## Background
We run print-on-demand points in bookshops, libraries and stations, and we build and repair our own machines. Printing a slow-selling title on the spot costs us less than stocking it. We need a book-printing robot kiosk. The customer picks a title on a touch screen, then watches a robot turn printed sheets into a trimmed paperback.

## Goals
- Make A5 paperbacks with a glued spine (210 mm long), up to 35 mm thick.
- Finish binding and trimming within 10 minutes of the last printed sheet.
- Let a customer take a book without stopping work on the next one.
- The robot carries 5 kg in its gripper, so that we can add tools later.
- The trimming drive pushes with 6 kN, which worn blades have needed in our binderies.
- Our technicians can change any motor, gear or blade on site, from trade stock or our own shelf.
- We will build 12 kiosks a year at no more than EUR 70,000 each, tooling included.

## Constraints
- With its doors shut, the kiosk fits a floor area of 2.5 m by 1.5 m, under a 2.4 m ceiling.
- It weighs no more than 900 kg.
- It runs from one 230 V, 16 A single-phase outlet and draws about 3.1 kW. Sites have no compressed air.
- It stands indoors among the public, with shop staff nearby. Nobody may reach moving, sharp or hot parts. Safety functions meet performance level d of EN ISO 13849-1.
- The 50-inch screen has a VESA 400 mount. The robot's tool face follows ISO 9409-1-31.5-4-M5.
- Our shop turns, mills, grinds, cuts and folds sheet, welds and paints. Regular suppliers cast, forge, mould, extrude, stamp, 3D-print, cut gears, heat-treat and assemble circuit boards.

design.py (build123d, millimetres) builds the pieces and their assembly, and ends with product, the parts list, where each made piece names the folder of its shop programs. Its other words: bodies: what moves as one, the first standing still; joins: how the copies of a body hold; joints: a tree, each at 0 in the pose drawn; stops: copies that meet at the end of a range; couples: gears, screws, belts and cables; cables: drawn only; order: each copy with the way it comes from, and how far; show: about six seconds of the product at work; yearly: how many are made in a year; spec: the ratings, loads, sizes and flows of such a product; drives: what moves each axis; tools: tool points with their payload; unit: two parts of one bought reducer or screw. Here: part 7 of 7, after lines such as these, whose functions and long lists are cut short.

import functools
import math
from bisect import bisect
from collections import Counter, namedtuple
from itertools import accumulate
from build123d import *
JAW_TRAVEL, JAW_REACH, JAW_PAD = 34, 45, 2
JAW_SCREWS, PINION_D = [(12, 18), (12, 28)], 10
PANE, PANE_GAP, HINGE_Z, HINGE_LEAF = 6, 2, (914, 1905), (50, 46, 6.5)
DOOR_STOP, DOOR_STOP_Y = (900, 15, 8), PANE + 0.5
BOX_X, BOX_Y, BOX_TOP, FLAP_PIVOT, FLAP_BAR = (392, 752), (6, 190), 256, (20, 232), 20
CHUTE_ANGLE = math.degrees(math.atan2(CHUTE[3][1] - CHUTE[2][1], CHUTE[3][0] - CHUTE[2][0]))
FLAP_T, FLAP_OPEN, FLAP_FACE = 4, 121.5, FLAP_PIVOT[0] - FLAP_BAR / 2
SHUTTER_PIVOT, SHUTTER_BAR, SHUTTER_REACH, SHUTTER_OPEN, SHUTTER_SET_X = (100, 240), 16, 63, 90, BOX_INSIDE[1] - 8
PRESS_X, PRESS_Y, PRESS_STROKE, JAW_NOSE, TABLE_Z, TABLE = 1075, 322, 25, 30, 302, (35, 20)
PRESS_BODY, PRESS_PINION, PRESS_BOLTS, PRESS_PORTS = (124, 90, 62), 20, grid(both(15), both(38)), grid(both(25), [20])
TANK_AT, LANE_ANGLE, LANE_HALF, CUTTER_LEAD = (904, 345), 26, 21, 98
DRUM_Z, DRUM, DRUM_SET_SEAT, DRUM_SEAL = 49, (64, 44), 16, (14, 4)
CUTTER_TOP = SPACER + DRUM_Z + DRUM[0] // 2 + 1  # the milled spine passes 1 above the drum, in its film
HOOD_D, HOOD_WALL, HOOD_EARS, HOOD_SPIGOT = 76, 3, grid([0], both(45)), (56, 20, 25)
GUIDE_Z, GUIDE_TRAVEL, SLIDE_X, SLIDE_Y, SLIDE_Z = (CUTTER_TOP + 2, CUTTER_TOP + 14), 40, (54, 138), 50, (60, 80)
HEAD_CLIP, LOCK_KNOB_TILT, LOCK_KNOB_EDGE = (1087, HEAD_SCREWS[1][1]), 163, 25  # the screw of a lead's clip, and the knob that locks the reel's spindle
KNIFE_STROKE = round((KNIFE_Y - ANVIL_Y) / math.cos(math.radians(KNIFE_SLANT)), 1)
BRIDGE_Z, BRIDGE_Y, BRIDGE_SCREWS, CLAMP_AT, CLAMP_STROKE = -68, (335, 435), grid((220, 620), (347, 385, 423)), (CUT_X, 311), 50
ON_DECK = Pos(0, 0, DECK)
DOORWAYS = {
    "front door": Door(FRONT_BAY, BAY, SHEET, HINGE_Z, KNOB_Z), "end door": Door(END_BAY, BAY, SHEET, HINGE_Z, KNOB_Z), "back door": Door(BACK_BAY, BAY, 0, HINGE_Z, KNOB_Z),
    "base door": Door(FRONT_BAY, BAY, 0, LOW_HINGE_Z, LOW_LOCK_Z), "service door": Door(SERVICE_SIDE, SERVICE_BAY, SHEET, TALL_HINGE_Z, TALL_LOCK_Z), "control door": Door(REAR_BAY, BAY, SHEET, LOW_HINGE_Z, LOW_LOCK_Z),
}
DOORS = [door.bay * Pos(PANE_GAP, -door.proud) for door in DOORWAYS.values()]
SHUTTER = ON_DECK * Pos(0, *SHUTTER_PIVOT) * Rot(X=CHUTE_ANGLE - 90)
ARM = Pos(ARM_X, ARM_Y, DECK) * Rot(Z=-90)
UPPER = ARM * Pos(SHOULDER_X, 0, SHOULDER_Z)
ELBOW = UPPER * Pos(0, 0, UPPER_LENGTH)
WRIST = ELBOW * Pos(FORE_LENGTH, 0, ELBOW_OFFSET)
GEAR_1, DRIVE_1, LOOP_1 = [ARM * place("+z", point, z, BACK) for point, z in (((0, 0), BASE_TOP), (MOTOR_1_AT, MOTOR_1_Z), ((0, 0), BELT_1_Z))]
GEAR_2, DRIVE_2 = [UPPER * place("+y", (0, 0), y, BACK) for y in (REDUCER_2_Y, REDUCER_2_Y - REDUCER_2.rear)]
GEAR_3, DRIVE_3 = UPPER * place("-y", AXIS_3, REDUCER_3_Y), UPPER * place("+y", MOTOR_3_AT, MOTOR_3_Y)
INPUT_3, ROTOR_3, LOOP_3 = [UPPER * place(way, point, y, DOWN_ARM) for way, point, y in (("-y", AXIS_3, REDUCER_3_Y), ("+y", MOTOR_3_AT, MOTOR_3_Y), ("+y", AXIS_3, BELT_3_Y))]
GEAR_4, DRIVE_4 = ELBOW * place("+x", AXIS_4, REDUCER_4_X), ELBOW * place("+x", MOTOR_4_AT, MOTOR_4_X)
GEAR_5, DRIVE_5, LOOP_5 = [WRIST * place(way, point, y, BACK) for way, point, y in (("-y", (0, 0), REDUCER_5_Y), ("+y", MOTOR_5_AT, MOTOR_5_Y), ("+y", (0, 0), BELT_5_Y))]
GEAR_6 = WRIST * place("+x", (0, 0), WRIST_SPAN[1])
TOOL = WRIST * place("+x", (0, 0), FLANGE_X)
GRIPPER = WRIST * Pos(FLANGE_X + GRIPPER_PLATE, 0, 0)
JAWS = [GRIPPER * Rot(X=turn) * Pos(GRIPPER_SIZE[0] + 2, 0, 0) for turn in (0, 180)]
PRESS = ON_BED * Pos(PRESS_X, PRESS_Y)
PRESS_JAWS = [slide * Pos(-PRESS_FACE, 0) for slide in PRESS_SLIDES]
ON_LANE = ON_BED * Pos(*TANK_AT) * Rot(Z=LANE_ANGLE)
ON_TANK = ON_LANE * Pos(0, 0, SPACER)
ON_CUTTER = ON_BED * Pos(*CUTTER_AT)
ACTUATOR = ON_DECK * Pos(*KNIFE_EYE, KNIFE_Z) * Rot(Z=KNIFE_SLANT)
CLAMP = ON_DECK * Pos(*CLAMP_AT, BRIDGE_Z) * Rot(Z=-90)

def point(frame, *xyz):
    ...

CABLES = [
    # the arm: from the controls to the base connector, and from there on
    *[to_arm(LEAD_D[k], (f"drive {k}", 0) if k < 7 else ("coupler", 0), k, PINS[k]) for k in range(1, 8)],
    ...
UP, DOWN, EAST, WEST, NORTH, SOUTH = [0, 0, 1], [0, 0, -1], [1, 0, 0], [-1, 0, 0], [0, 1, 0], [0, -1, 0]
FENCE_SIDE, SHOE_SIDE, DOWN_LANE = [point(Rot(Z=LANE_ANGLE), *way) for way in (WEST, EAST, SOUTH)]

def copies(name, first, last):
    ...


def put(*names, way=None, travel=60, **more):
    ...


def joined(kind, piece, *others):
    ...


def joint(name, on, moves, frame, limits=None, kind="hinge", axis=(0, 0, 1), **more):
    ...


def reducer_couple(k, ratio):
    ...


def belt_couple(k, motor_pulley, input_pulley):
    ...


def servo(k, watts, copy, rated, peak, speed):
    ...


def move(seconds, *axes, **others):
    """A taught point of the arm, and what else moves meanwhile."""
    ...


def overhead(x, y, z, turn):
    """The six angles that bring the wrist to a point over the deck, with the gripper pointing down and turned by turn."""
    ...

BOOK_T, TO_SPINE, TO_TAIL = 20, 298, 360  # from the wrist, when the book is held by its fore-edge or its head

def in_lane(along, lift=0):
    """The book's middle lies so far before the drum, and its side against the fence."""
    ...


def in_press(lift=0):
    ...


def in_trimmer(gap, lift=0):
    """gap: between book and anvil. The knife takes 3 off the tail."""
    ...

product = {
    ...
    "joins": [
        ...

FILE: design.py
        *joined("weld", "Floor-1", "Bay rail-1", "Bay rail-7", "Bay rail-10", "Cross rail-3", "Control plate-1", *copies("Arm leg", 1, 2)),
        *[[f"Arm rail-{k}", piece, "weld"] for k in (1, 2) for piece in (f"Arm leg-{k}", "Deck-1")],
        *joined("weld", "Binder bed-1", "Partition-1", "Binder cowl side-1", "Binder hood side-2"),
        *[[f"Earth stud-{k + 1}", sheet, "weld"] for k, sheet in enumerate(("Control plate-1", "Screen panel-1", "End panel-1", "Control door-1"))],
        *joined("weld", "Bay rail-2", "Trimmer hanger-1", "Trimmer hanger-3", "Deck-1"),
        *joined("weld", "Arm rail-1", "Trimmer hanger-2", "Trimmer hanger-4"),
        *joined("weld", "Deck-1", "Bay rail-8", "Recess tray-1", "Binder bed-1", "Binder cowl side-1", *copies("Binder hood side", 1, 2)),
        *joined("weld", "Binder cowl-1", "Binder cowl side-1"),
        *joined("weld", "Binder hood-1", *copies("Binder hood side", 1, 2)),
        *joined("weld", "Roof-1", "Bay rail-3", "Bay rail-9", "Bay rail-11"),
        *joined("weld", "Near post-1", "Roof rim-1", "Roof rim-2"),
        *joined("weld", "Far post-1", "Roof rim-2", "Roof rim-3"),
        *[[f"Low strip-{2 * bay + k}", f"Bay rail-{3 * bay + rail}", "weld"] for bay in range(2) for k in (1, 2) for rail in (4, 5)],
        *[[f"Tall strip-{k}", f"Rear rail-{rail}", "weld"] for k in (1, 2, 3) for rail in (1, 2)],
        *[[f"End strip-{k}", f"Bay rail-{rail}", "weld"] for k in (1, 2) for rail in (11, 13)],
        *joined("weld", "Partition strip-1", "Back mid post-1", "Deck-1"),
        *[[f"Door stop-{k + 1}", edge, "weld"] for k, edge in enumerate(("Near post-1", "Front mid post-1", "Roof rim-1", "Far post-1", "Near post-1", "Roof rim-2", "Deck-1", "Back mid post-1", "Far post-1", "Roof rim-3", "Deck-1", "Floor-1"))],
        *joined("weld", "Shelf-1", *copies("Rear rail", 5, 7)),
        *joined("weld", "Magazine floor-1", "Front magazine plate-1", "Rear magazine plate-1"),
        *joined("weld", "Shroud wall-1", "Shroud side-1", "Shroud back-1", "Shroud cap-1"),
        *joined("weld", "Tie bar-1", "Near cheek-1", "Far cheek-1"),
        *joined("weld", "Chute-1", *copies("Chute guide", 1, 3), *copies("Box rail", 1, 2)),
        ["Head bracket-1", "Head bracket end-1", "weld"], ["Filler panel-1", "Bezel bar-1", "weld"], ["Screen panel-1", "Bezel bar-2", "weld"],
        # black trims and the brakes' keypad on acrylic foam tape; the box's hood is cemented, the jaws' pads are bonded
        ["Cell trim-1", "Near post-1", "glue"], ["Cell trim-2", "Far post-1", "glue"], ["Rear trim-1", "Rear post-1", "glue"], ["Service trim-1", "Service post-1", "glue"],
        *[[f"Fascia-{k}", f"Bay rail-{3 * k}", "glue"] for k in (1, 2, 3)],
        *joined("glue", "Box hood-1", "Box side-1", "Box switch side-1"), ["Brake keypad-1", "Base cover-1", "glue"],
        ["Jaw pad-1", "Jaw-1", "glue"], ["Jaw pad-2", "Jaw-2", "glue"],
        # fits
        *joined("press", "Turret-1", "Cable tube 1-1", "Turret hatch cap-1", "Shoulder dowel-1", "Shoulder diamond pin-1"),
        *joined("press", "Forearm-1", "Cable tube 4-1", "Forearm hatch cap-1"),
        ["Cable clamp 1-1", "Cable tube 1-1", "press"],
        ["Shoulder bearing outer ring-1", "Upper arm-1", "press"], ["Elbow bearing outer ring-1", "Elbow-1", "press"], ["Wrist bearing inner ring-1", "Wrist trunnion-1", "press"],
        ["Tool dowel-1", "Tool flange-1", "press"], ["Foot dowel-1", "Base-1", "press"], *joined("press", "Glue tank-1", "Drum bush-1", "Drum seal-1"),
        *[[f"Lead grommet-{k + 1}", wall, "snap"] for k, wall in enumerate(("Front mid post-1", "Near post-1", "Far post-1", "Deck-1", "Deck-1"))],
        *joined("snap", "Deck-1", "Grommet 10-1", "Grommet 50-1"), *joined("snap", "Binder bed-1", *copies("Grommet 36", 1, 2)), ["Grommet 40-1", "Screen panel-1", "snap"],
        *joined("snap", "Shelf-1", *copies("Grommet 60", 1, 2)), *joined("snap", "Control plate-1", *copies("Grommet 80", 1, 2)),
        # rivet nuts, set after coating
        *joined("crimp", "Near post-1", *copies("Rivet nut M5", 1, 4), *copies("Rivet nut M5", 13, 16), *copies("Rivet nut M4", 5, 8), *copies("Rivet nut M4", 21, 22)),
        *joined("crimp", "Far post-1", *copies("Rivet nut M5", 5, 8), *copies("Rivet nut M4", 9, 12)),
        *joined("crimp", "Back mid post-1", *copies("Rivet nut M5", 9, 12), *copies("Rivet nut M4", 15, 18)),
        *joined("crimp", "Front mid post-1", *copies("Rivet nut M4", 1, 4), *copies("Rivet nut M4", 13, 14)),
        *joined("crimp", "Head bracket-1", *copies("Rivet nut M5", 27, 29)),
        *joined("crimp", "Service post-1", *copies("Rivet nut M5", 17, 22), *copies("Rivet nut M4", 19, 20)),
        *joined("crimp", "Rear post-1", *copies("Rivet nut M5", 23, 26)),
        *joined("crimp", "Control plate-1", *copies("Rivet nut M5", 30, 33)),
        *joined("crimp", "Deck-1", *copies("Rivet nut M4", 23, 28)),
        *joined("crimp", "Binder bed-1", *copies("Rivet nut M4", 29, 32), *copies("Rivet nut M5", 34, 49), *copies("Rivet nut M6", 1, 4)),
        *[[f"Rivet nut M4 thin wall-{2 * k + n}", wall, "crimp"] for k, wall in enumerate(("Shroud side-1", "Bezel bar-1", "Bezel bar-2")) for n in (1, 2)],
        # units held by their own clips and nuts, or standing in their place
        *joined("clamp", "DIN rail-1", *copies("Servo drive", 1, 7), "Braking resistor-1", "Industrial PC-1", "Power supply-1"),
        *joined("clamp", "DIN rail-2", "Circuit breaker-1", *copies("Contactor", 1, 2), "Safety relay-1", "Mains terminals-1", "Heater relay-1", "Cutter driver-1", "IO coupler-1", "Network switch-1", "Fuse block-1", "Valve island-1"),
        *[[unit, "Floor-1", "rests"] for unit in ("Compressor-1", "Bin-1", "Bin-2")],
        *[[unit, "Shelf-1", "rests"] for unit in ("Extractor-1", "Keypad-1")],
        ["Paper roll-1", "Deck-1", "rests"],
    ],
    "joints": [
        # The ranges of axes 1 to 5 are the arm's own. Glazing, deck and stations lie within its reach, and the controller keeps it to the room between them
        joint("axis 1", "frame", "turret", ARM, [-170, 170]),
        joint("axis 2", "turret", "upper arm", UPPER, [-95, 135], axis=(0, 1, 0)),
        joint("axis 3", "upper arm", "elbow", ELBOW, [-180, 65], axis=(0, 1, 0)),
        joint("axis 4", "elbow", "forearm", GEAR_4, [-200, 200]),
        joint("axis 5", "forearm", "wrist", WRIST, [-125, 125], axis=(0, 1, 0)),
        joint("axis 6", "wrist", "flange", TOOL, [-180, 180]),  # the drive is multi-turn; the controller keeps it to the half turn each way that the gripper's outside lead allows
        joint("axis 1 input", "frame", "axis 1 input", GEAR_1), joint("axis 1 motor", "frame", "axis 1 motor", DRIVE_1),
        joint("axis 2 input", "upper arm", "axis 2 input", GEAR_2),
        joint("axis 3 input", "upper arm", "axis 3 input", LOOP_3), joint("axis 3 motor", "upper arm", "axis 3 motor", DRIVE_3),
        joint("axis 4 input", "elbow", "axis 4 input", GEAR_4), joint("axis 4 motor", "elbow", "axis 4 motor", DRIVE_4),
        joint("axis 5 input", "forearm", "axis 5 input", LOOP_5), joint("axis 5 motor", "forearm", "axis 5 motor", DRIVE_5),
        joint("axis 6 input", "wrist", "axis 6 input", GEAR_6),
        joint("grip", "flange", "upper jaw", JAWS[0], [0, JAW_TRAVEL], "slide", (0, 0, -1)),
        joint("pinion", "flange", "pinion", GRIPPER, axis=(1, 0, 0)),
        joint("lower jaw", "flange", "lower jaw", JAWS[1], [0, JAW_TRAVEL], "slide", (0, 0, -1)),
        joint("front jaw", "frame", "front jaw", PRESS_JAWS[0], [0, PRESS_STROKE], "slide", (1, 0, 0)),
        joint("press pinion", "frame", "press pinion", PRESS),
        joint("rear jaw", "frame", "rear jaw", PRESS_JAWS[1], [0, PRESS_STROKE], "slide", (1, 0, 0)),
        joint("shoe", "frame", "shoe", ON_LANE * Pos(SLIDE_X[1], SLIDE_Y, SLIDE_Z[1]), [0, GUIDE_TRAVEL], "slide", (-1, 0, 0)),
        joint("drum", "frame", "drum", ON_TANK * Pos(0, 0, DRUM_Z), axis=(1, 0, 0)),
        joint("cutter", "frame", "cutter", ON_CUTTER),
        joint("clamp", "frame", "clamp", CLAMP, [0, CLAMP_STROKE], "slide", (1, 0, 0)),
        joint("knife", "frame", "knife", ACTUATOR, [0, KNIFE_STROKE], "slide", (0, -1, 0)),
        joint("flap", "frame", "flap", ON_DECK * Pos(sum(BOX_X) / 2, *FLAP_PIVOT), [0, FLAP_OPEN], axis=(-1, 0, 0), holds_by="hand"),
        joint("shutter", "frame", "shutter", SHUTTER * Pos(sum(BOX_X) / 2, 0), [0, SHUTTER_OPEN], axis=(-1, 0, 0)),
        *[joint(name, "frame", name, at * Pos(0, -HINGE_LEAF[2], door.hinges[0]), [0, 180], axis=(0, 0, -1)) for at, (name, door) in zip(DOORS, DOORWAYS.items())],
    ],
    "stops": [
        *[{"joint": name, "at": at, "between": pair} for name, travel, pair in (
            ("grip", JAW_TRAVEL, ["Gripper slide-1", "Gripper body-1"]), ("lower jaw", JAW_TRAVEL, ["Gripper slide-2", "Gripper body-1"]),
            ("front jaw", PRESS_STROKE, ["Press slide-1", "Press cylinder-1"]), ("rear jaw", PRESS_STROKE, ["Press slide-2", "Press cylinder-1"]),
            ("shoe", GUIDE_TRAVEL, ["Shoe table-1", "Shoe slide-1"]), ("clamp", CLAMP_STROKE, ["Clamp slide-1", "Clamp cylinder-1"])) for at in (0, travel)],
        {"joint": "knife", "at": 0, "between": ["Knife rod-1", "Knife actuator-1"]}, {"joint": "knife", "at": KNIFE_STROKE, "between": ["Knife-1", "Cutting stick-1"]},
        {"joint": "flap", "at": 0, "between": ["Flap-1", "Chute-1"]}, {"joint": "flap", "at": FLAP_OPEN, "between": ["Flap-1", "Front pane-1"]},
        *[{"joint": door, "at": 0, "between": [plate, f"Door switch-{k}"]} for door, plate, k in zip(DOORWAYS, ("Door strike-1", "Door strike-3", "Door strike-5", "Key strike-1", "Key strike-2", "Key strike-4"), (1, 3, 5, 7, 8, 10))],
        *[{"joint": door, "at": 180, "between": [f"Hinge door leaf-{k}", f"Hinge frame leaf-{k}"]} for door, k in zip(DOORWAYS, (1, 3, 5, 7, 9, 12))],
    ],
    "couples": [
        reducer_couple(1, -80), reducer_couple(2, -120), reducer_couple(3, -100), reducer_couple(4, -50), reducer_couple(5, -80), reducer_couple(6, -50),
        belt_couple(1, "Axis 1 motor pulley-1", "Axis 1 input pulley-1"), belt_couple(3, "Axis 3 motor pulley-1", "Axis 3 pulley-1"),
        belt_couple(4, "Axis 4 motor pulley-1", "Axis 4 input pulley-1"), belt_couple(5, "Axis 5 motor pulley-1", "Axis 5 pulley-1"),
        {"follows": "pinion", "drive": "grip", "ratio": -math.degrees(2 / PINION_D), "between": ["Gripper pinion-1", "Gripper slide-1"], "unit": True},
        {"follows": "lower jaw", "drive": "pinion", "ratio": -math.radians(PINION_D / 2), "between": ["Gripper slide-2", "Gripper pinion-1"], "unit": True},
        {"follows": "press pinion", "drive": "front jaw", "ratio": -math.degrees(2 / PRESS_PINION), "between": ["Press pinion-1", "Press slide-1"], "unit": True},
        {"follows": "rear jaw", "drive": "press pinion", "ratio": -math.radians(PRESS_PINION / 2), "between": ["Press slide-2", "Press pinion-1"], "unit": True},
    ],
    "drives": [  # motor torque x ratio x 0.75, or the reducer's rating where that is lower
        servo(1, 400, 1, 63, 137, 360), servo(2, 400, 2, 114, 217, 300), servo(3, 400, 3, 64, 107, 330),
        servo(4, 100, 1, 12, 33, 500), servo(5, 100, 2, 14, 30, 500), servo(6, 50, 1, 5.4, 16, 800),
        {"joint": "grip", "by": ["Gripper body-1", "Gripper pinion-1"], "rated": 140, "peak": 140, "speed": 100},
        {"joint": "front jaw", "by": ["Press cylinder-1", "Press slide-1"], "rated": 480, "peak": 480, "speed": 100},
        {"joint": "shoe", "by": ["Shoe slide-1", "Shoe table-1"], "rated": 50, "peak": 50, "speed": 30},
        {"joint": "shutter", "by": ["Shutter motor-1", "Shutter shaft-1"], "rated": 1.5, "peak": 2, "speed": 90},
        {"joint": "clamp", "by": ["Clamp cylinder-1", "Clamp slide-1"], "rated": 3530, "peak": 3530, "speed": 100},
        {"joint": "knife", "by": ["Knife actuator-1", "Knife rod-1"], "rated": 6000, "peak": 8000, "speed": 40, "brake": True},
        {"joint": "drum", "by": ["Drum motor-1", "Drum shaft-1"], "rated": 1, "peak": 2, "speed": 360},
        {"joint": "cutter", "by": ["Cutter motor-1", "Cutter shaft-1"], "rated": 0.24, "peak": 0.34, "speed": 36000},
    ],
    "tools": [{"on": "Gripper body-1", "at": point(GRIPPER, 70, 0, 0), "payload_kg": 5}],
    "order": [  # screws in the arm, the binder and the trimmer go in with medium threadlocker, those of the glue tank with a grade for 200 C
        # frame, welded and then coated
        put("Near post-1"),
        put("Bay rail-1", way=EAST),
        put("Front mid post-1", way=EAST),
        put(*copies("Post sleeve", 1, 2), way=SOUTH, travel=35),
        put("Bay rail-4", way=NORTH),
        put("Far post-1", way=NORTH),
        put("Bay rail-7", way=EAST),
        put("Back mid post-1", way=EAST),
        put("Rear rail-1", "Rear rail-3", way=EAST),
        put("Rear post-1", "Service post-1", way=EAST),
        put("Bay rail-10", way=EAST),
        put("Cross rail-2", "Cross rail-3", "Cross rail-4", way=UP, travel=100),
        put(*copies("Foot plate", 1, 6), way=DOWN),
        put("Floor-1", way=UP, travel=2100),
        put("Control plate-1", way=UP, travel=100),
        put("Earth stud-1", way=EAST, travel=20),
        put(*copies("Arm leg", 1, 2), way=UP),
        put("Bay rail-2", "Bay rail-5", "Bay rail-8", "Bay rail-12", "Bay rail-13", "Cross rail-1", way=UP, travel=1400),
        put(*copies("Arm rail", 1, 2), way=UP, travel=100),
        put("Arm plate-1", way=UP),
        put(*copies("Rear rail", 5, 7), way=UP, travel=100),
        put(*copies("Trimmer hanger", 1, 4), way=UP, travel=200),
        put("Deck-1", way=UP, travel=1400),
        put("Recess tray-1", way=DOWN, travel=100),
        put("Shelf-1", way=UP, travel=1400),
        put("Partition strip-1", way=UP, travel=1400),
        put("Partition-1", way=UP, travel=1400),
        put(*copies("Panel screw", 19, 20), way=WEST, travel=13),
        put("Binder bed-1", way=UP, travel=300),
        put("Binder cowl-1", way=UP, travel=300),
        put("Binder cowl side-1", way=NORTH),
        put(*copies("Binder hood side", 1, 2), way=UP, travel=320),
        put("Binder hood-1", way=UP, travel=320),
        put(*copies("Roof rim", 1, 3), way=UP, travel=150),
        put("Bay rail-3", "Bay rail-6", "Bay rail-9", "Bay rail-11", "Rear rail-2", "Rear rail-4", way=UP, travel=100),
        put("Roof-1", way=UP),
        put(*copies("Low strip", 1, 2), way=WEST),
        put(*copies("Low strip", 3, 4), way=NORTH),
        put(*copies("Tall strip", 1, 3), way=SOUTH),
        put(*copies("End strip", 1, 2), way=EAST),
        put(*copies("Door stop", 1, 3), "Door stop-12", way=SOUTH),
        put(*copies("Door stop", 4, 7), way=WEST),
        put(*copies("Door stop", 8, 11), way=NORTH),
        put(*copies("Foot lock nut", 1, 6), way=DOWN, travel=20),
        put(*copies("Levelling foot", 1, 6), way=DOWN),
        put("Lead grommet-1", way=WEST, travel=15),
        put("Lead grommet-2", way=NORTH, travel=15),
        put("Lead grommet-3", way=EAST, travel=15),
        put(*copies("Lead grommet", 4, 5), way=UP, travel=15),
        put("Grommet 10-1", way=UP, travel=15),
        put("Grommet 50-1", way=DOWN, travel=15),
        put(*copies("Grommet 36", 1, 2), way=UP, travel=15),
        put(*copies("Grommet 60", 1, 2), way=UP, travel=15),
        put(*copies("Grommet 80", 1, 2), way=EAST, travel=15),
        # rivet nuts
        put(*copies("Rivet nut M5", 1, 4), *copies("Rivet nut M5", 13, 16), *copies("Rivet nut M4", 19, 20), way=SOUTH, travel=15),
        put(*copies("Rivet nut M5", 5, 8), *copies("Rivet nut M4", 1, 4), *copies("Rivet nut M4", 13, 14), way=WEST, travel=15),
        put(*copies("Rivet nut M5", 9, 12), *copies("Rivet nut M5", 17, 22), *copies("Rivet nut M4", 5, 8), way=NORTH, travel=15),
        put(*copies("Rivet nut M5", 23, 26), *copies("Rivet nut M5", 30, 33), *copies("Rivet nut M4", 9, 12), *copies("Rivet nut M4", 15, 18), *copies("Rivet nut M4", 21, 22), way=EAST, travel=15),
        put(*copies("Rivet nut M4", 23, 32), *copies("Rivet nut M5", 34, 49), *copies("Rivet nut M6", 1, 4), way=UP, travel=15),
        # label shroud
        {"group": "shroud", "steps": [
            put("Shroud wall-1"),
            put("Shroud side-1", way=EAST),
            put("Shroud back-1", way=NORTH),
            put("Shroud cap-1", way=UP),
            put(*copies("Rivet nut M4 thin wall", 1, 2), way=DOWN, travel=15),
        ]},
        put("@shroud", way=UP, travel=300),
        put(*copies("Shroud screw", 1, 2), way=DOWN, travel=200),
        # trimmer
        {"group": "trimmer", "steps": [
            put("Trimmer bed-1"),
            {"group": "anvil", "steps": [
                put("Anvil-1"),
                put("Cutting stick-1", way=NORTH),
                put(*copies("Stick screw", 1, 2), way=SOUTH, travel=40),
            ]},
            put("@anvil", way=UP, travel=100),
            put(*copies("Anvil screw", 1, 5), way=DOWN, travel=45),
            put(*copies("Knife rail", 1, 2), *copies("Knife carriage", 1, 2), way=UP),
            put(*copies("Knife rail screw", 1, 4), way=UP, travel=25),
            put("Knife carrier-1", way=UP),
            put(*copies("Carrier screw", 1, 8), way=UP, travel=25),
            put("Knife-1", way=UP),
            put(*copies("Knife screw", 1, 9), way=DOWN, travel=80),
            put("Knife actuator-1", "Knife rod-1", way=UP, travel=100),
            put(*copies("Actuator screw", 1, 4), way=UP, travel=30),
            put("Rod eye screw-1", way=UP, travel=40),
            put("Clamp bridge-1", way=UP, travel=100),
            put(*copies("Bridge screw", 1, 6), way=UP, travel=21),
            {"group": "clamp", "steps": [
                put("Clamp cylinder-1", "Clamp slide-1"),
                put("Clamp bar-1", way=SOUTH),
                put(*copies("Clamp bar screw", 1, 2), way=SOUTH, travel=21),
            ]},
            put("@clamp", way=UP, travel=100),
            put(*copies("Clamp cylinder screw", 1, 8), way=UP, travel=70),
        ]},
        put("@trimmer", path=[[0, 0, -150], [0, -800, 0]]),
        put(*copies("Hanger screw", 1, 4), way=DOWN, travel=45),
        # arm
        {"group": "arm", "steps": [
            put("Base-1"),
            {"group": "axis 1 reducer", "steps": [
                put("Axis 1 circular spline-1", "Axis 1 flexspline-1", "Axis 1 wave generator-1", "Axis 1 lip seal-1"),
                put("Axis 1 input pulley-1", way=DOWN, travel=30),
                put("Pulley set screw M4-1", way=NORTH, travel=25),
            ]},
            put("@axis 1 reducer", way=UP, travel=80),
            put(*copies("Axis 1 flange screw", 1, 8), way=UP, travel=25),
            put("Axis 1 belt-1", in_place="wound"),
            {"group": "axis 1 drive", "steps": [
                put("Motor 400 W stator-1", "Motor 400 W rotor-1", "Motor 400 W brake-1", "Motor 400 W encoder-1"),
                put("Motor plate 1-1", way=UP, travel=40),
                put(*copies("Axis 1 motor screw", 1, 4), way=DOWN, travel=17),
                put("Earth screw-1", way=DOWN, travel=20),
                put("Axis 1 motor pulley-1", way=UP, travel=30),
                put("Pulley set screw M4-2", way=NORTH, travel=25),
            ]},
            put("@axis 1 drive", way=DOWN, travel=180),
            put(*copies("Motor plate 1 screw", 1, 4), way=DOWN, travel=21),
            {"group": "base cover", "steps": [
                put("Base cover-1"),
                put("Brake keypad-1", way=NORTH, travel=20),
                put(*copies("Board spacer", 1, 4), way=SOUTH, travel=10),
                put("Output board-1", way=SOUTH, travel=20),
                put(*copies("Board screw", 1, 4), way=SOUTH, travel=10),
            ]},
            put("@base cover", way=NORTH, travel=30),
            put(*copies("Base cover screw", 1, 4), way=NORTH, travel=15),
            put("Turret-1", way=UP),
            put(*copies("Axis 1 output screw", 1, 8), way=UP),
            put("Cable tube 1-1", way=UP, travel=130),
            put("Cable clamp 1-1", way=UP, travel=70),
            put("Turret hatch cap-1", way=UP, travel=15),
            {"group": "upper arm", "steps": [
                put("Upper arm-1"),
                put("Axis 2 circular spline-1", "Axis 2 flexspline-1", "Axis 2 wave generator-1", "Axis 2 lip seal-1", way=EAST, travel=100),
                put(*copies("Axis 2 flange screw", 1, 8), way=EAST, travel=25),
                put("Shoulder bearing outer ring-1", "Shoulder bearing inner ring-1", way=WEST, travel=20),
            ]},
            put("@upper arm", way=UP, travel=160),
            put("Shoulder dowel-1", "Shoulder diamond pin-1", way=EAST, travel=35),
            put(*copies("Axis 2 output screw", 1, 8), way=EAST, travel=35),
            put("Motor 400 W stator-2", "Motor 400 W rotor-2", "Motor 400 W brake-2", "Motor 400 W encoder-2", way=WEST, travel=150),
            put(*copies("Axis 2 motor screw", 1, 4), way=WEST, travel=125),
            put("Shoulder trunnion-1", way=WEST),
            put(*copies("Shoulder trunnion screw", 1, 4), way=WEST, travel=17),
            put("Turret drive cover-1", way=EAST, travel=40),
            put("Turret cable cover-1", way=WEST, travel=40),
            put(*copies("Turret cover screw", 1, 4), way=EAST, travel=17),
            put(*copies("Turret cover screw", 5, 8), way=WEST, travel=17),
            {"group": "elbow", "steps": [
                put("Elbow-1"),
                put("Elbow bearing outer ring-1", "Elbow bearing inner ring-1", way=WEST, travel=20),
            ]},
            put("@elbow", way=UP, travel=140),
            {"group": "axis 3 reducer", "steps": [
                put("Axis 3 circular spline-1", "Axis 3 flexspline-1", "Axis 3 wave generator-1", "Axis 3 lip seal-1"),
                put("Axis 3 pulley-1", way=EAST, travel=30),
                put("Pulley set screw M4-3", way=[0.0, 0.216, -0.976], travel=25),
            ]},
            put("@axis 3 reducer", way=EAST),
            put(*copies("Axis 3 flange screw", 1, 8), way=EAST, travel=21),
            put(*copies("Axis 3 output screw", 1, 6), way=WEST, travel=120),
            put("Elbow trunnion-1", way=WEST),
            put(*copies("Elbow trunnion screw", 1, 4), way=WEST, travel=17),
            {"group": "axis 3 drive", "steps": [
                put("Motor 400 W stator-3", "Motor 400 W rotor-3", "Motor 400 W brake-3", "Motor 400 W encoder-3"),
                put("Motor plate 3-1", way=EAST, travel=40),
                put(*copies("Axis 3 motor screw", 1, 4), way=WEST, travel=17),
                put("Axis 3 motor pulley-1", way=EAST, travel=30),
                put("Pulley set screw M4-4", way=[0.0, 0.216, -0.976], travel=25),
            ]},
            put("@axis 3 drive", way=EAST, travel=150),
            put(*copies("Motor plate 3 screw", 1, 4), way=EAST, travel=30),
            put("Axis 3 belt-1", in_place="wound"),
            put("Upper belt cover-1", way=EAST, travel=40),
            put("Upper cable cover-1", way=WEST, travel=40),
            put(*copies("Upper cover screw", 1, 4), way=EAST, travel=17),
            put(*copies("Upper cover screw", 5, 8), way=WEST, travel=17),
            {"group": "axis 4 reducer", "steps": [
                put("Axis 4 circular spline-1", "Axis 4 flexspline-1", "Axis 4 wave generator-1", "Axis 4 lip seal-1"),
                put("Axis 4 input pulley-1", way=NORTH, travel=30),
                put("Pulley set screw M3-1", way=DOWN, travel=25),
            ]},
            put("@axis 4 reducer", way=SOUTH, travel=70),
            put(*copies("Axis 4 flange screw", 1, 6), way=SOUTH, travel=21),
            put("Axis 4 belt-1", in_place="wound"),
            {"group": "axis 4 drive", "steps": [
                put("Motor 100 W stator-1", "Motor 100 W rotor-1", "Motor 100 W brake-1", "Motor 100 W encoder-1"),
                put("Motor bracket 4-1", way=SOUTH, travel=40),
                put(*copies("Axis 4 motor screw", 1, 4), way=NORTH, travel=15),
                put("Axis 4 motor pulley-1", way=SOUTH, travel=30),
                put("Pulley set screw M3-2", way=DOWN, travel=25),
            ]},
            put("@axis 4 drive", way=NORTH, travel=140),
            put(*copies("Motor bracket washer", 1, 2), way=NORTH, travel=120),
            put(*copies("Motor bracket screw", 1, 2), way=NORTH, travel=120),
            put("Elbow cover-1", way=NORTH),
            put(*copies("Elbow cover screw", 1, 3), way=NORTH),
            put("Forearm-1", way=SOUTH),
            put(*copies("Axis 4 output screw", 1, 6), way=SOUTH, travel=340),
            put("Cable tube 4-1", way=SOUTH, travel=400),
            put("Forearm hatch cap-1", way=SOUTH, travel=120),
            {"group": "wrist", "steps": [
                put("Wrist housing-1"),
                put("Wrist cap-1", way=NORTH),
                put(*copies("Wrist cap screw", 1, 2), way=NORTH, travel=30),
            ]},
            put("@wrist", way=SOUTH, travel=100),
            {"group": "axis 5 reducer", "steps": [
                put("Axis 5 circular spline-1", "Axis 5 flexspline-1", "Axis 5 wave generator-1", "Axis 5 lip seal-1"),
                put("Axis 5 pulley-1", way=EAST, travel=30),
                put("Pulley set screw M3-3", way=NORTH, travel=25),
            ]},
            put("@axis 5 reducer", way=EAST, travel=50),
            put(*copies("Axis 5 flange screw", 1, 6), way=EAST, travel=17),
            put(*copies("Axis 5 output screw", 1, 6), way=WEST, travel=90),
            {"group": "wrist trunnion", "steps": [
                put("Wrist trunnion-1"),
                put("Wrist bearing outer ring-1", "Wrist bearing inner ring-1", way=EAST, travel=20),
            ]},
            put("@wrist trunnion", way=WEST, travel=40),
            put(*copies("Wrist trunnion screw", 1, 4), way=WEST, travel=15),
            {"group": "axis 5 drive", "steps": [
                put("Motor 100 W stator-2", "Motor 100 W rotor-2", "Motor 100 W brake-2", "Motor 100 W encoder-2"),
                put("Motor plate 5-1", way=EAST, travel=40),
                put(*copies("Axis 5 motor screw", 1, 4), way=WEST, travel=15),
                put("Axis 5 motor pulley-1", way=EAST, travel=30),
                put("Pulley set screw M3-4", way=NORTH, travel=25),
            ]},
            put("@axis 5 drive", way=EAST, travel=120),
            put(*copies("Motor plate 5 screw", 1, 4), way=EAST, travel=25),
            put("Axis 5 belt-1", in_place="wound"),
            put("Fore belt cover-1", way=EAST, travel=40),
            put(*copies("Fore cover screw", 1, 3), way=EAST, travel=15),
            put("Tool socket-1", way=UP, travel=20),
            {"group": "axis 6 drive", "steps": [
                put("Axis 6 circular spline-1", "Axis 6 flexspline-1", "Axis 6 wave generator-1", "Axis 6 lip seal-1"),
                put("Motor 50 W stator-1", "Motor 50 W rotor-1", "Motor 50 W brake-1", "Motor 50 W encoder-1", way=NORTH, travel=40),
                put(*copies("Axis 6 motor screw", 1, 4), way=NORTH, travel=17),
            ]},
            put("@axis 6 drive", way=SOUTH, travel=100),
            put(*copies("Axis 6 flange screw", 1, 4), way=SOUTH, travel=30),
            put("Motor plug-1", way=WEST, travel=50),
            put("Fore cable cover-1", way=WEST, travel=40),
            put(*copies("Fore cover screw", 4, 6), way=WEST, travel=15),
            {"group": "tool flange", "steps": [
                put("Tool flange-1"),
                put("Tool dowel-1", way=SOUTH, travel=25),
            ]},
            put("@tool flange", way=SOUTH),
            put(*copies("Axis 6 output screw", 1, 3), way=SOUTH, travel=15),
            put("Gripper plate-1", way=SOUTH),
            put(*copies("Gripper plate screw", 1, 4), way=SOUTH, travel=17),
            put("Gripper body-1", "Gripper pinion-1", *copies("Gripper slide", 1, 2), way=SOUTH),
            put(*copies("Gripper screw", 1, 4), way=SOUTH),
            put("Jaw-1", way=SOUTH),
            put(*copies("Jaw screw", 1, 2), way=SOUTH),
            put("Jaw pad-1", way=SOUTH),
            put("Jaw-2", way=SOUTH),
            put(*copies("Jaw screw", 3, 4), way=SOUTH),
            put("Jaw pad-2", way=SOUTH),
            put("Foot dowel-1", way=DOWN, travel=20),
        ]},
        put("@arm", path=[[0, 0, 40], [-1000, 0, 0]]),
        put(*copies("Foot bolt", 1, 4), way=DOWN, travel=200),
        put("Base connector-1", way=DOWN, travel=40),
        put(*copies("Base connector screw", 1, 4), way=DOWN, travel=200),
        # binder
        put("Press cylinder-1", "Press pinion-1", *copies("Press slide", 1, 2), way=UP, travel=300),
        put(*copies("Press cylinder screw", 1, 4), way=UP, travel=200),
        {"group": "binder cheeks", "steps": [
            put("Near cheek-1"),
            put("Spine table-1", way=NORTH),
            put("Tie bar-1", way=NORTH),
            put("Far cheek-1", way=NORTH),
            put(*copies("Table screw", 1, 2), way=SOUTH, travel=17),
            put(*copies("Table screw", 3, 4), way=NORTH, travel=17),
        ]},
        put("@binder cheeks", way=UP, travel=300),
        put(*copies("Cheek screw", 1, 4), way=UP, travel=19),
        put(*copies("Press jaw", 1, 2), way=UP, travel=250),
        put(*copies("Press jaw screw", 1, 2), path=[[-25, 0, 0], [0, 0, 250]]),
        put(*copies("Press jaw screw", 3, 4), path=[[25, 0, 0], [0, 0, 250]]),
        {"group": "glue unit", "steps": [
            put("Glue tank-1"),
            put("Drum bush-1", way=FENCE_SIDE),
            put("Drum seal-1", way=SHOE_SIDE),
            put(*copies("Heater", 1, 2), way=FENCE_SIDE, travel=90),
            put("Glue probe-1", way=DOWN_LANE, travel=30),
            put("Thermostat-1", way=FENCE_SIDE),
            put("Thermostat screw-1", way=FENCE_SIDE, travel=15),
            put("Earth screw-2", way=FENCE_SIDE, travel=20),
            put("Glue drum-1", way=UP, travel=80),
            put(*copies("Ceramic spacer", 5, 6), way=SHOE_SIDE),
            put("Drum motor-1", "Drum shaft-1", way=SHOE_SIDE, travel=120),
            put(*copies("Drum motor screw", 1, 2), way=SHOE_SIDE, travel=45),
            put("Drum set screw-1", way=UP, travel=35),
            put("Scraper-1", way=UP),
            put(*copies("Scraper screw", 1, 2), way=UP, travel=15),
        ]},
        put(*copies("Ceramic spacer", 1, 4), way=UP),
        put("@glue unit", way=UP, travel=250),
        put(*copies("Tank screw", 1, 4), way=UP, travel=250),
        put("Tank lid-1", way=UP, travel=200),
        put(*copies("Tank lid screw", 1, 2), way=UP, travel=15),
        put("Cutter motor-1", "Cutter shaft-1", way=UP, travel=250),
        put(*copies("Cutter motor screw", 1, 2), way=UP, travel=250),
        put("Spine cutter-1", way=UP, travel=200),
        put("Cutter set screw-1", path=[[35, 0, 0], [0, 0, 200]]),
        put("Cutter hood-1", way=UP, travel=100),
        put(*copies("Cutter hood screw", 1, 2), way=UP, travel=100),
        put(*copies("Fence post", 1, 2), *copies("Slide post", 1, 2), way=UP, travel=120),
        put("Lane fence-1", way=UP),
        put("Shoe slide-1", "Shoe table-1", way=UP),
        put(*copies("Lane screw", 5, 6), way=UP, travel=200),
        put("Lane shoe-1", way=UP),
        put(*copies("Lane screw", 1, 4), way=UP, travel=25),
        {"group": "magazine", "steps": [
            put("Front magazine plate-1"),
            put("Magazine floor-1", way=EAST),
            put("Rear magazine plate-1", way=EAST),
        ]},
        put("@magazine", way=UP, travel=300),
        put(*copies("Magazine screw", 1, 4), way=UP, travel=320),
        # deck fittings
        put("Jog rail-1", way=UP),
        put("Sloping plate-1", way=UP),
        put(*copies("Deck screw", 1, 2), way=UP, travel=17),
        put(*copies("Sloping plate screw", 1, 2), way=UP, travel=19),
        put("Paper roll-1", path=[[200, 0, 0], [0, 0, 100]]),
        {"group": "delivery box", "steps": [
            put("Chute-1"),
            put(*copies("Chute guide", 1, 3), way=UP),
            put(*copies("Box rail", 1, 2), way=NORTH),
            put("Box side-1", way=WEST),
            put(*copies("Box screw", 1, 2), way=WEST, travel=21),
            {"group": "shutter", "steps": [
                put("Shutter bar-1"),
                put("Shutter-1", way=point(Rot(X=CHUTE_ANGLE), *NORTH)),
                put(*copies("Shutter screw", 1, 3), way=point(Rot(X=CHUTE_ANGLE), *NORTH), travel=17),
            ]},
            put("@shutter", way=UP),
            put("Flap pivot-3", way=WEST, travel=20),
            {"group": "switch side", "steps": [
                put("Box switch side-1"),
                put("Flap switch-1", way=WEST, travel=30),
                put(*copies("Flap switch screw", 1, 2), way=EAST, travel=21),
                put("Shutter motor-1", "Shutter shaft-1", way=EAST),
                put(*copies("Shutter motor screw", 1, 2), way=WEST, travel=21),
                put("Book sensor-2", way=WEST, travel=40),
                put("Sensor nut-2", way=EAST, travel=30),
            ]},
            put("@switch side", way=EAST),
            put(*copies("Box screw", 3, 4), way=EAST, travel=21),
            {"group": "flap", "steps": [
                put("Flap bar-1"),
                put("Flap-1", way=SOUTH),
                put(*copies("Flap screw", 1, 2), way=SOUTH, travel=17),
                put("Flap strike-1", way=NORTH, travel=20),
                put(*copies("Flap strike screw", 1, 2), way=SOUTH, travel=15),
            ]},
            put("@flap", way=SOUTH),
            put("Flap pivot-1", way=WEST, travel=20),
            put("Flap pivot-2", way=EAST, travel=20),
            put("Shutter set screw-1", way=point(Rot(X=CHUTE_ANGLE), *UP), travel=20),
        ]},
        put("@delivery box", way=UP, travel=300),
        put(*copies("Deck screw", 3, 4), way=UP, travel=280),
        put("Box hood-1", way=UP),
        {"group": "book sensor", "steps": [
            put("Sensor bracket-1"),
            put("Book sensor-1", way=NORTH),
            put("Sensor nut-1", way=SOUTH),
        ]},
        put("@book sensor", way=EAST),
        put(*copies("Sensor bracket screw", 1, 2), way=EAST, travel=50),
        put("Spotlight-1", way=DOWN, travel=150),
        put(*copies("Spotlight screw", 1, 2), way=UP, travel=15),
        # tape head
        {"group": "tape head", "steps": [
            put("Head bracket-1"),
            put("Head bracket end-1", way=WEST),
            put(*copies("Rivet nut M5", 27, 29), way=SOUTH, travel=15),
            put("Head clip screw-1", way=SOUTH, travel=17),
            put("Head plate-1", way=UP),
            put(*copies("Head plate screw", 1, 2), way=DOWN, travel=90),
            put("Tape feeder-1", way=WEST),
            put(*copies("Feeder screw", 1, 2), way=WEST, travel=50),
            put("Peel blade-1", way=WEST),
            put(*copies("Blade screw", 1, 2), way=WEST, travel=15),
            put("Tape sensor-1", way=WEST),
            put("Tape sensor screw-1", way=WEST, travel=35),
            put("Reel spindle-1", way=WEST),
            put("Spindle screw-1", way=EAST, travel=25),
            put("Spindle lock knob-1", way=point(Rot(X=LOCK_KNOB_TILT), *NORTH), travel=30),
            put("Reel disc-1", way=WEST),
            put("Tape roll-1", way=WEST),
            put("Reel disc-2", way=WEST),
            put("Reel knob-1", way=WEST),
        ]},
        put("@tape head", path=[[0, 40, 0], [-300, 0, 0], [0, -400, 0]]),
        put(*copies("Head bracket screw", 1, 2), way=SOUTH, travel=45),
        put("Head socket-1", way=WEST, travel=150),
        put("Head socket nut-1", way=EAST),
        # units in the cabinets
        put(*copies("DIN rail", 1, 2), way=EAST),
        put(*copies("DIN rail screw", 1, 4), way=EAST, travel=17),
        put(*copies("Servo drive", 1, 7), way=NORTH, travel=1200),
        put("Braking resistor-1", way=NORTH, travel=1200),
        put("Industrial PC-1", way=NORTH, travel=1200),
        put("Power supply-1", way=NORTH, travel=1200),
        put("Circuit breaker-1", way=SOUTH, travel=1200),
        put(*copies("Contactor", 1, 2), way=SOUTH, travel=1200),
        put("Safety relay-1", way=SOUTH, travel=1200),
        put("Mains terminals-1", way=SOUTH, travel=1200),
        put("Heater relay-1", way=SOUTH, travel=1200),
        put("Cutter driver-1", way=SOUTH, travel=1200),
        put("IO coupler-1", way=SOUTH, travel=1200),
        put("Network switch-1", way=SOUTH, travel=1200),
        put("Fuse block-1", way=SOUTH, travel=1200),
        put("Valve island-1", way=SOUTH, travel=1200),
        put(*copies("Board spacer", 5, 8), way=EAST, travel=10),
        put("Output board-2", way=EAST, travel=20),
        put(*copies("Board screw", 5, 8), way=EAST, travel=10),
        put("Compressor-1", way=NORTH, travel=450),
        put(*copies("Bin", 1, 2), path=[[0, 0, DOOR_STOP[1] + 5], [0, -450, 0]]),
        put("Keypad-1", way=EAST, travel=1000),
        put("Extractor-1", path=[[0, 100, 0], [1000, 0, 0]]),
        put("Printer-1", way=EAST, travel=1000),
        put(*copies("Printer screw", 1, 4), way=DOWN, travel=100),
        # cladding, screen and doors
        {"group": "end base panel", "steps": [
            put("Base panel-1"),
            put("Emergency stop-3", way=WEST, travel=30),
            put("Stop contacts-3", way=EAST, travel=30),
        ]},
        put("@end base panel", way=WEST),
        put(*copies("Panel screw", 1, 4), way=WEST, travel=13),
        {"group": "back base panel", "steps": [
            put("Base panel-2"),
            put("Emergency stop-4", way=NORTH, travel=30),
            put("Stop contacts-4", way=SOUTH, travel=30),
        ]},
        put("@back base panel", way=NORTH),
        put(*copies("Panel screw", 5, 8), way=NORTH, travel=13),
        {"group": "screen filler", "steps": [
            put("Filler panel-1"),
            put("Bezel bar-1", way=SOUTH),
            put(*copies("Rivet nut M4 thin wall", 3, 4), way=WEST, travel=15),
        ]},
        put("@screen filler", way=SOUTH),
        {"group": "screen", "steps": [
            put("Screen panel-1"),
            put("Bezel bar-2", way=SOUTH),
            put("Earth stud-2", way=NORTH, travel=20),
            put(*copies("Rivet nut M4 thin wall", 5, 6), way=EAST, travel=15),
            put("Grommet 40-1", way=NORTH, travel=15),
        ]},
        put("@screen", way=SOUTH),
        put(*copies("Panel screw", 9, 14), way=SOUTH, travel=13),
        put("Screen case-1", "Screen gasket-1", "Screen glass-1", way=SOUTH, travel=80),
        put(*copies("Screen screw", 1, 4), way=NORTH, travel=200),
        put("Bezel-1", way=SOUTH, travel=80),
        put(*copies("Bezel screw", 1, 2), way=WEST, travel=15),
        put(*copies("Bezel screw", 3, 4), way=EAST, travel=15),
        {"group": "end panel", "steps": [
            put("End panel-1"),
            put("Earth stud-3", way=WEST, travel=20),
            put("Fan-2", way=WEST),
            put(*copies("Fan screw", 5, 8), way=EAST, travel=17),
            put("Emergency stop-1", way=EAST, travel=30),
            put("Stop contacts-1", way=WEST, travel=30),
            put("Main switch knob-1", way=EAST, travel=30),
            put("Main switch-1", way=WEST, travel=30),
            put("Mains gland-1", way=EAST, travel=30),
            put("Gland nut-1", way=WEST, travel=30),
        ]},

        put("@end panel", way=EAST, travel=100),
        put(*copies("Panel screw", 15, 18), way=EAST, travel=13),
        put("Cell trim-1", way=[-1, -1, 0]),
        put("Cell trim-2", way=[-1, 1, 0]),
        put("Rear trim-1", way=[1, -1, 0]),
        put("Service trim-1", way=[1, 1, 0]),
        put("Fascia-1", way=SOUTH),
        put("Fascia-2", way=WEST),
        put("Fascia-3", way=NORTH),
        put(*copies("Door switch", 1, 2), way=SOUTH),
        put(*copies("Door switch screw", 1, 4), way=WEST, travel=45),
        {"group": "front door", "steps": [
            put("Front pane-1"),
            put(*copies("Hinge frame leaf", 1, 2), *copies("Hinge door leaf", 1, 2), way=SOUTH),
            put(*copies("Pane screw", 1, 4), way=NORTH, travel=17),
            put(*copies("Door strike", 1, 2), way=NORTH, travel=20),
            put(*copies("Strike screw", 1, 2), way=SOUTH, travel=15),
            put(*copies("Door knob", 1, 2), way=SOUTH),
        ]},
        put("@front door", way=SOUTH, travel=80),
        put(*copies("Hinge screw", 1, 4), way=SOUTH, travel=21),
        put(*copies("Door switch", 3, 4), way=WEST),
        put(*copies("Door switch screw", 5, 8), way=NORTH, travel=45),
        {"group": "end door", "steps": [
            put("Pane-1"),
            put(*copies("Hinge frame leaf", 3, 4), *copies("Hinge door leaf", 3, 4), way=WEST),
            put(*copies("Pane screw", 5, 8), way=EAST, travel=17),
            put(*copies("Door strike", 3, 4), way=EAST, travel=20),
            put(*copies("Strike screw", 3, 4), way=WEST, travel=15),
            put(*copies("Door knob", 3, 4), way=WEST),
        ]},
        put("@end door", way=WEST, travel=80),
        put(*copies("Hinge screw", 5, 8), way=WEST, travel=21),
        put(*copies("Door switch", 5, 6), way=NORTH),
        put(*copies("Door switch screw", 9, 12), way=EAST, travel=45),
        {"group": "back door", "steps": [
            put("Pane-2"),
            put(*copies("Hinge frame leaf", 5, 6), *copies("Hinge door leaf", 5, 6), way=NORTH),
            put(*copies("Pane screw", 9, 12), way=SOUTH, travel=17),
            put(*copies("Door strike", 5, 6), way=SOUTH, travel=20),
            put(*copies("Strike screw", 5, 6), way=NORTH, travel=15),
            put(*copies("Door knob", 5, 6), way=NORTH),
        ]},
        put("@back door", way=NORTH, travel=80),
        put(*copies("Hinge screw", 9, 12), way=NORTH, travel=21),
        put("Door switch-7", way=SOUTH),
        put(*copies("Door switch screw", 13, 14), way=WEST, travel=45),
        {"group": "base door", "steps": [
            put("Base door-1"),
            put(*copies("Hinge frame leaf", 7, 8), *copies("Hinge door leaf", 7, 8), way=SOUTH),
            put(*copies("Door screw", 1, 4), way=NORTH, travel=17),
            put("Key strike-1", way=NORTH, travel=20),
            put("Strike screw-7", way=SOUTH, travel=15),
            put("Emergency stop-2", "Reset switch-1", way=SOUTH, travel=30),
            put("Stop contacts-2", "Reset contacts-1", way=NORTH, travel=30),
        ]},
        put("@base door", way=SOUTH, travel=80),
        put(*copies("Hinge screw", 13, 16), way=SOUTH, travel=21),
        put(*copies("Door switch", 8, 9), way=NORTH),
        put(*copies("Door switch screw", 15, 18), way=EAST, travel=45),
        {"group": "service door", "steps": [
            put("Service door-1"),
            put(*copies("Hinge frame leaf", 9, 11), *copies("Hinge door leaf", 9, 11), way=NORTH),
            put(*copies("Door screw", 5, 10), way=SOUTH, travel=17),
            put(*copies("Key strike", 2, 3), way=SOUTH, travel=20),
            put(*copies("Strike screw", 8, 9), way=NORTH, travel=15),
        ]},
        put("@service door", way=NORTH, travel=80),
        put(*copies("Hinge screw", 17, 22), way=NORTH, travel=21),
        put("Door switch-10", way=EAST),
        put(*copies("Door switch screw", 19, 20), way=SOUTH, travel=45),
        {"group": "control door", "steps": [
            put("Control door-1"),
            put(*copies("Hinge frame leaf", 12, 13), *copies("Hinge door leaf", 12, 13), way=EAST),
            put(*copies("Door screw", 11, 14), way=WEST, travel=17),
            put("Key strike-4", way=WEST, travel=20),
            put("Strike screw-10", way=EAST, travel=15),
            put("Earth stud-4", "Fan-1", way=WEST),
            put(*copies("Fan screw", 1, 4), way=EAST, travel=17),
        ]},
        put("@control door", way=EAST, travel=80),
        put(*copies("Hinge screw", 23, 26), way=EAST, travel=21),
    ],
    # Supply: 230 V 16 A single phase, through gland, main switch, a 16 A breaker with residual current trip, and fused terminals; 13.5 A with all at work.
    #   230 V, always on: 24 V supply, screen, printer, compressor, extractor.
    #   230 V through two contactors in series: seven servo drives (4.5 A, 13 A peak) on one DC bus with the braking resistor; heaters (3 A) through relay, thermostat and cut-out.
    #   24 V 20 A, always on, through the fuse block: PC, safety relay, fieldbus coupler, network switch, the drives' logic, keypad, and the brakes' keypad. The fieldbus thus outlasts a stop.
    #   24 V through the safety relay (13 A): both output boards, cutter driver, valve island and the coupler's second output group.
    #   Earth: a lead and a stud each for frame, screen panel, end panel, control door, arm and glue tank.
    # Drives 1 to 6: motors of axes 1 to 6 (2.8 A at most, 8.4 A peak). Drive 7: the knife's cylinder. Each is drawn as one lead for power, encoder and brake
    #   Four leads run from drive to drive: DC bus, fieldbus, 24 V logic, and safe torque off with the brake outputs.
    # Output board 1, in the arm's base: releases the six brakes (24 V 0.4 A each), each on its own drive's brake output. A key of the brakes' keypad feeds the board and raises one input.
    # Output board 2: drum motor, tape feeder and the heater relay. Cutter driver: the spindle motor (7 A), which it brakes in 0.3 s.
    # Fieldbus coupler: commands board 2, cutter driver and valve island. First output group: lamp and both fans (the lower blows in, the upper out). Second: gripper (1 A), shoe and shutter.
    #   It reads both book sensors, tape sensor, glue level and temperature, air pressure, and the end switches of press and clamp.
    # Safety relay: reads four stop buttons, the locks of six doors and the flap, and the shutter's end switch in two channels. It drops contactors, torque of all seven drives, and its 24 V,
    #   and arms again only by the reset key. It unlocks a glazed door when all stands and the glue is under 50 C, and the flap only while the shutter is shut: taking a book stops nothing.
    # Air, 6 bar: compressor, valve island, then a valve and two hoses each for press and clamp.
    # Loose lengths are tied to rails and posts every 200; the ties are not drawn
    "cables": CABLES,
    "show": [
        # takes the leaves from the printer's tray
        move(0.5, 68.6, -30.3, 47.2, 0, 73.1, -21.4), move(0.4, 74.1, 60.8, 48.7, -16.9, -108.7, -5.6), move(0.2, 77.7, 60.1, 36.4, -12.3, -96.4, -1.4), move(0.2, grip=24),
        move(0.1, 77.7, 51.1, 40.6, -12.3, -91.6, -0.4), move(0.15, 72.3, 51.5, 57.3, -18.7, -107.9, -5.9), move(0.15, 72.3, 20.9, 64.5, -17.8, -85.6, 1.4),
        move(0.25, 72.3, 0.9, 64.4, 0, 24.7, -17.7), move(0.25, 23.6, -45.6, 55, 0, 80.6, 0),
        # draws the whole spine between fence and shoe, over the cutter and then the glue drum
        move(0.25, *in_lane(260, 65)), move(0.15, *in_lane(260), shoe=2 * LANE_HALF - BOOK_T),
        *[{**move(0.12, *in_lane(260 - 46 * k), cutter=180 * k, drum=80 * k), "steady": True} for k in range(1, 9)], move(0.15, *in_lane(-108, 100), shoe=0),
        # presses the cover on; while the press holds the book, changes its grip to the head
        move(0.2, *in_press(23)), move(0.1, *in_press()), move(0.2, front_jaw=PRESS_STROKE - BOOK_T / 2), move(0.1, grip=0), move(0.15, *in_press(55)),
        move(0.2, 50.9, 6.3, 25.8, -56.6, 41.1, -0.2), move(0.2, 54.1, 24, 38, -122.6, 74, 66.6), move(0.15, 48.7, 27.4, 32.1, -127.1, 70.5, 66.2), move(0.1, grip=24), move(0.1, front_jaw=0),
        move(0.15, 48.7, 16.2, 29.3, -122.1, 62.5, 53.6), move(0.2, 44, -7.3, 22.3, -41.7, 47.5, -24.7), move(0.2, *overhead(800, 480, 700, -90)),
        # trims the tail against the anvil
        move(0.25, *overhead(500, 360, 700, 0)), move(0.2, *in_trimmer(24, 166)), move(0.15, *in_trimmer(24)), move(0.1, *in_trimmer(0)), move(0.15, clamp=CLAMP_STROKE - BOOK_T),
        move(0.4, knife=KNIFE_STROKE), move(0.25, clamp=0, knife=0), move(0.1, *in_trimmer(24)), move(0.15, *in_trimmer(24, 166)), move(0.2, *overhead(520, 310, 680, 0)),
        # drops the book past the shutter, on its long edge, and shuts the box while it is taken
        move(0.25, 6.4, 33.1, -8.5, -87.3, 95.9, 24.7, shutter=SHUTTER_OPEN), move(0.2, 7.6, 64, -32, -86, 96.4, 32.2), move(0.15, grip=0),
        move(0.5, 0, 0, 0, 0, 0, 0, shutter=0), move(0.3, flap=60), move(0.2, flap=0),
    ],
    "spec": {
        "grams": 700000,
        "volts": 230, "watts": 3100, "hot": {"Heater-1": 200, "Heater-2": 200},
        # the cutter's suction; the compressed air runs only through bought units and hoses, and is not listed
        "flows": [{"of": "air", "bar": 0.05, "in": point(ON_CUTTER, 0, -31, CUTTER_TOP - 8), "out": point(ON_CUTTER, HOOD_SPIGOT[0] - 3, *HOOD_SPIGOT[1:]), "bore": 8}],
        "mates": [["Tool flange-1", "PCD 31.5"], ["Screen panel-1", "VESA 400"]],
        "loads": [{"on": "Anvil-1", "newtons": 6000, "way": SOUTH}],
    },
}
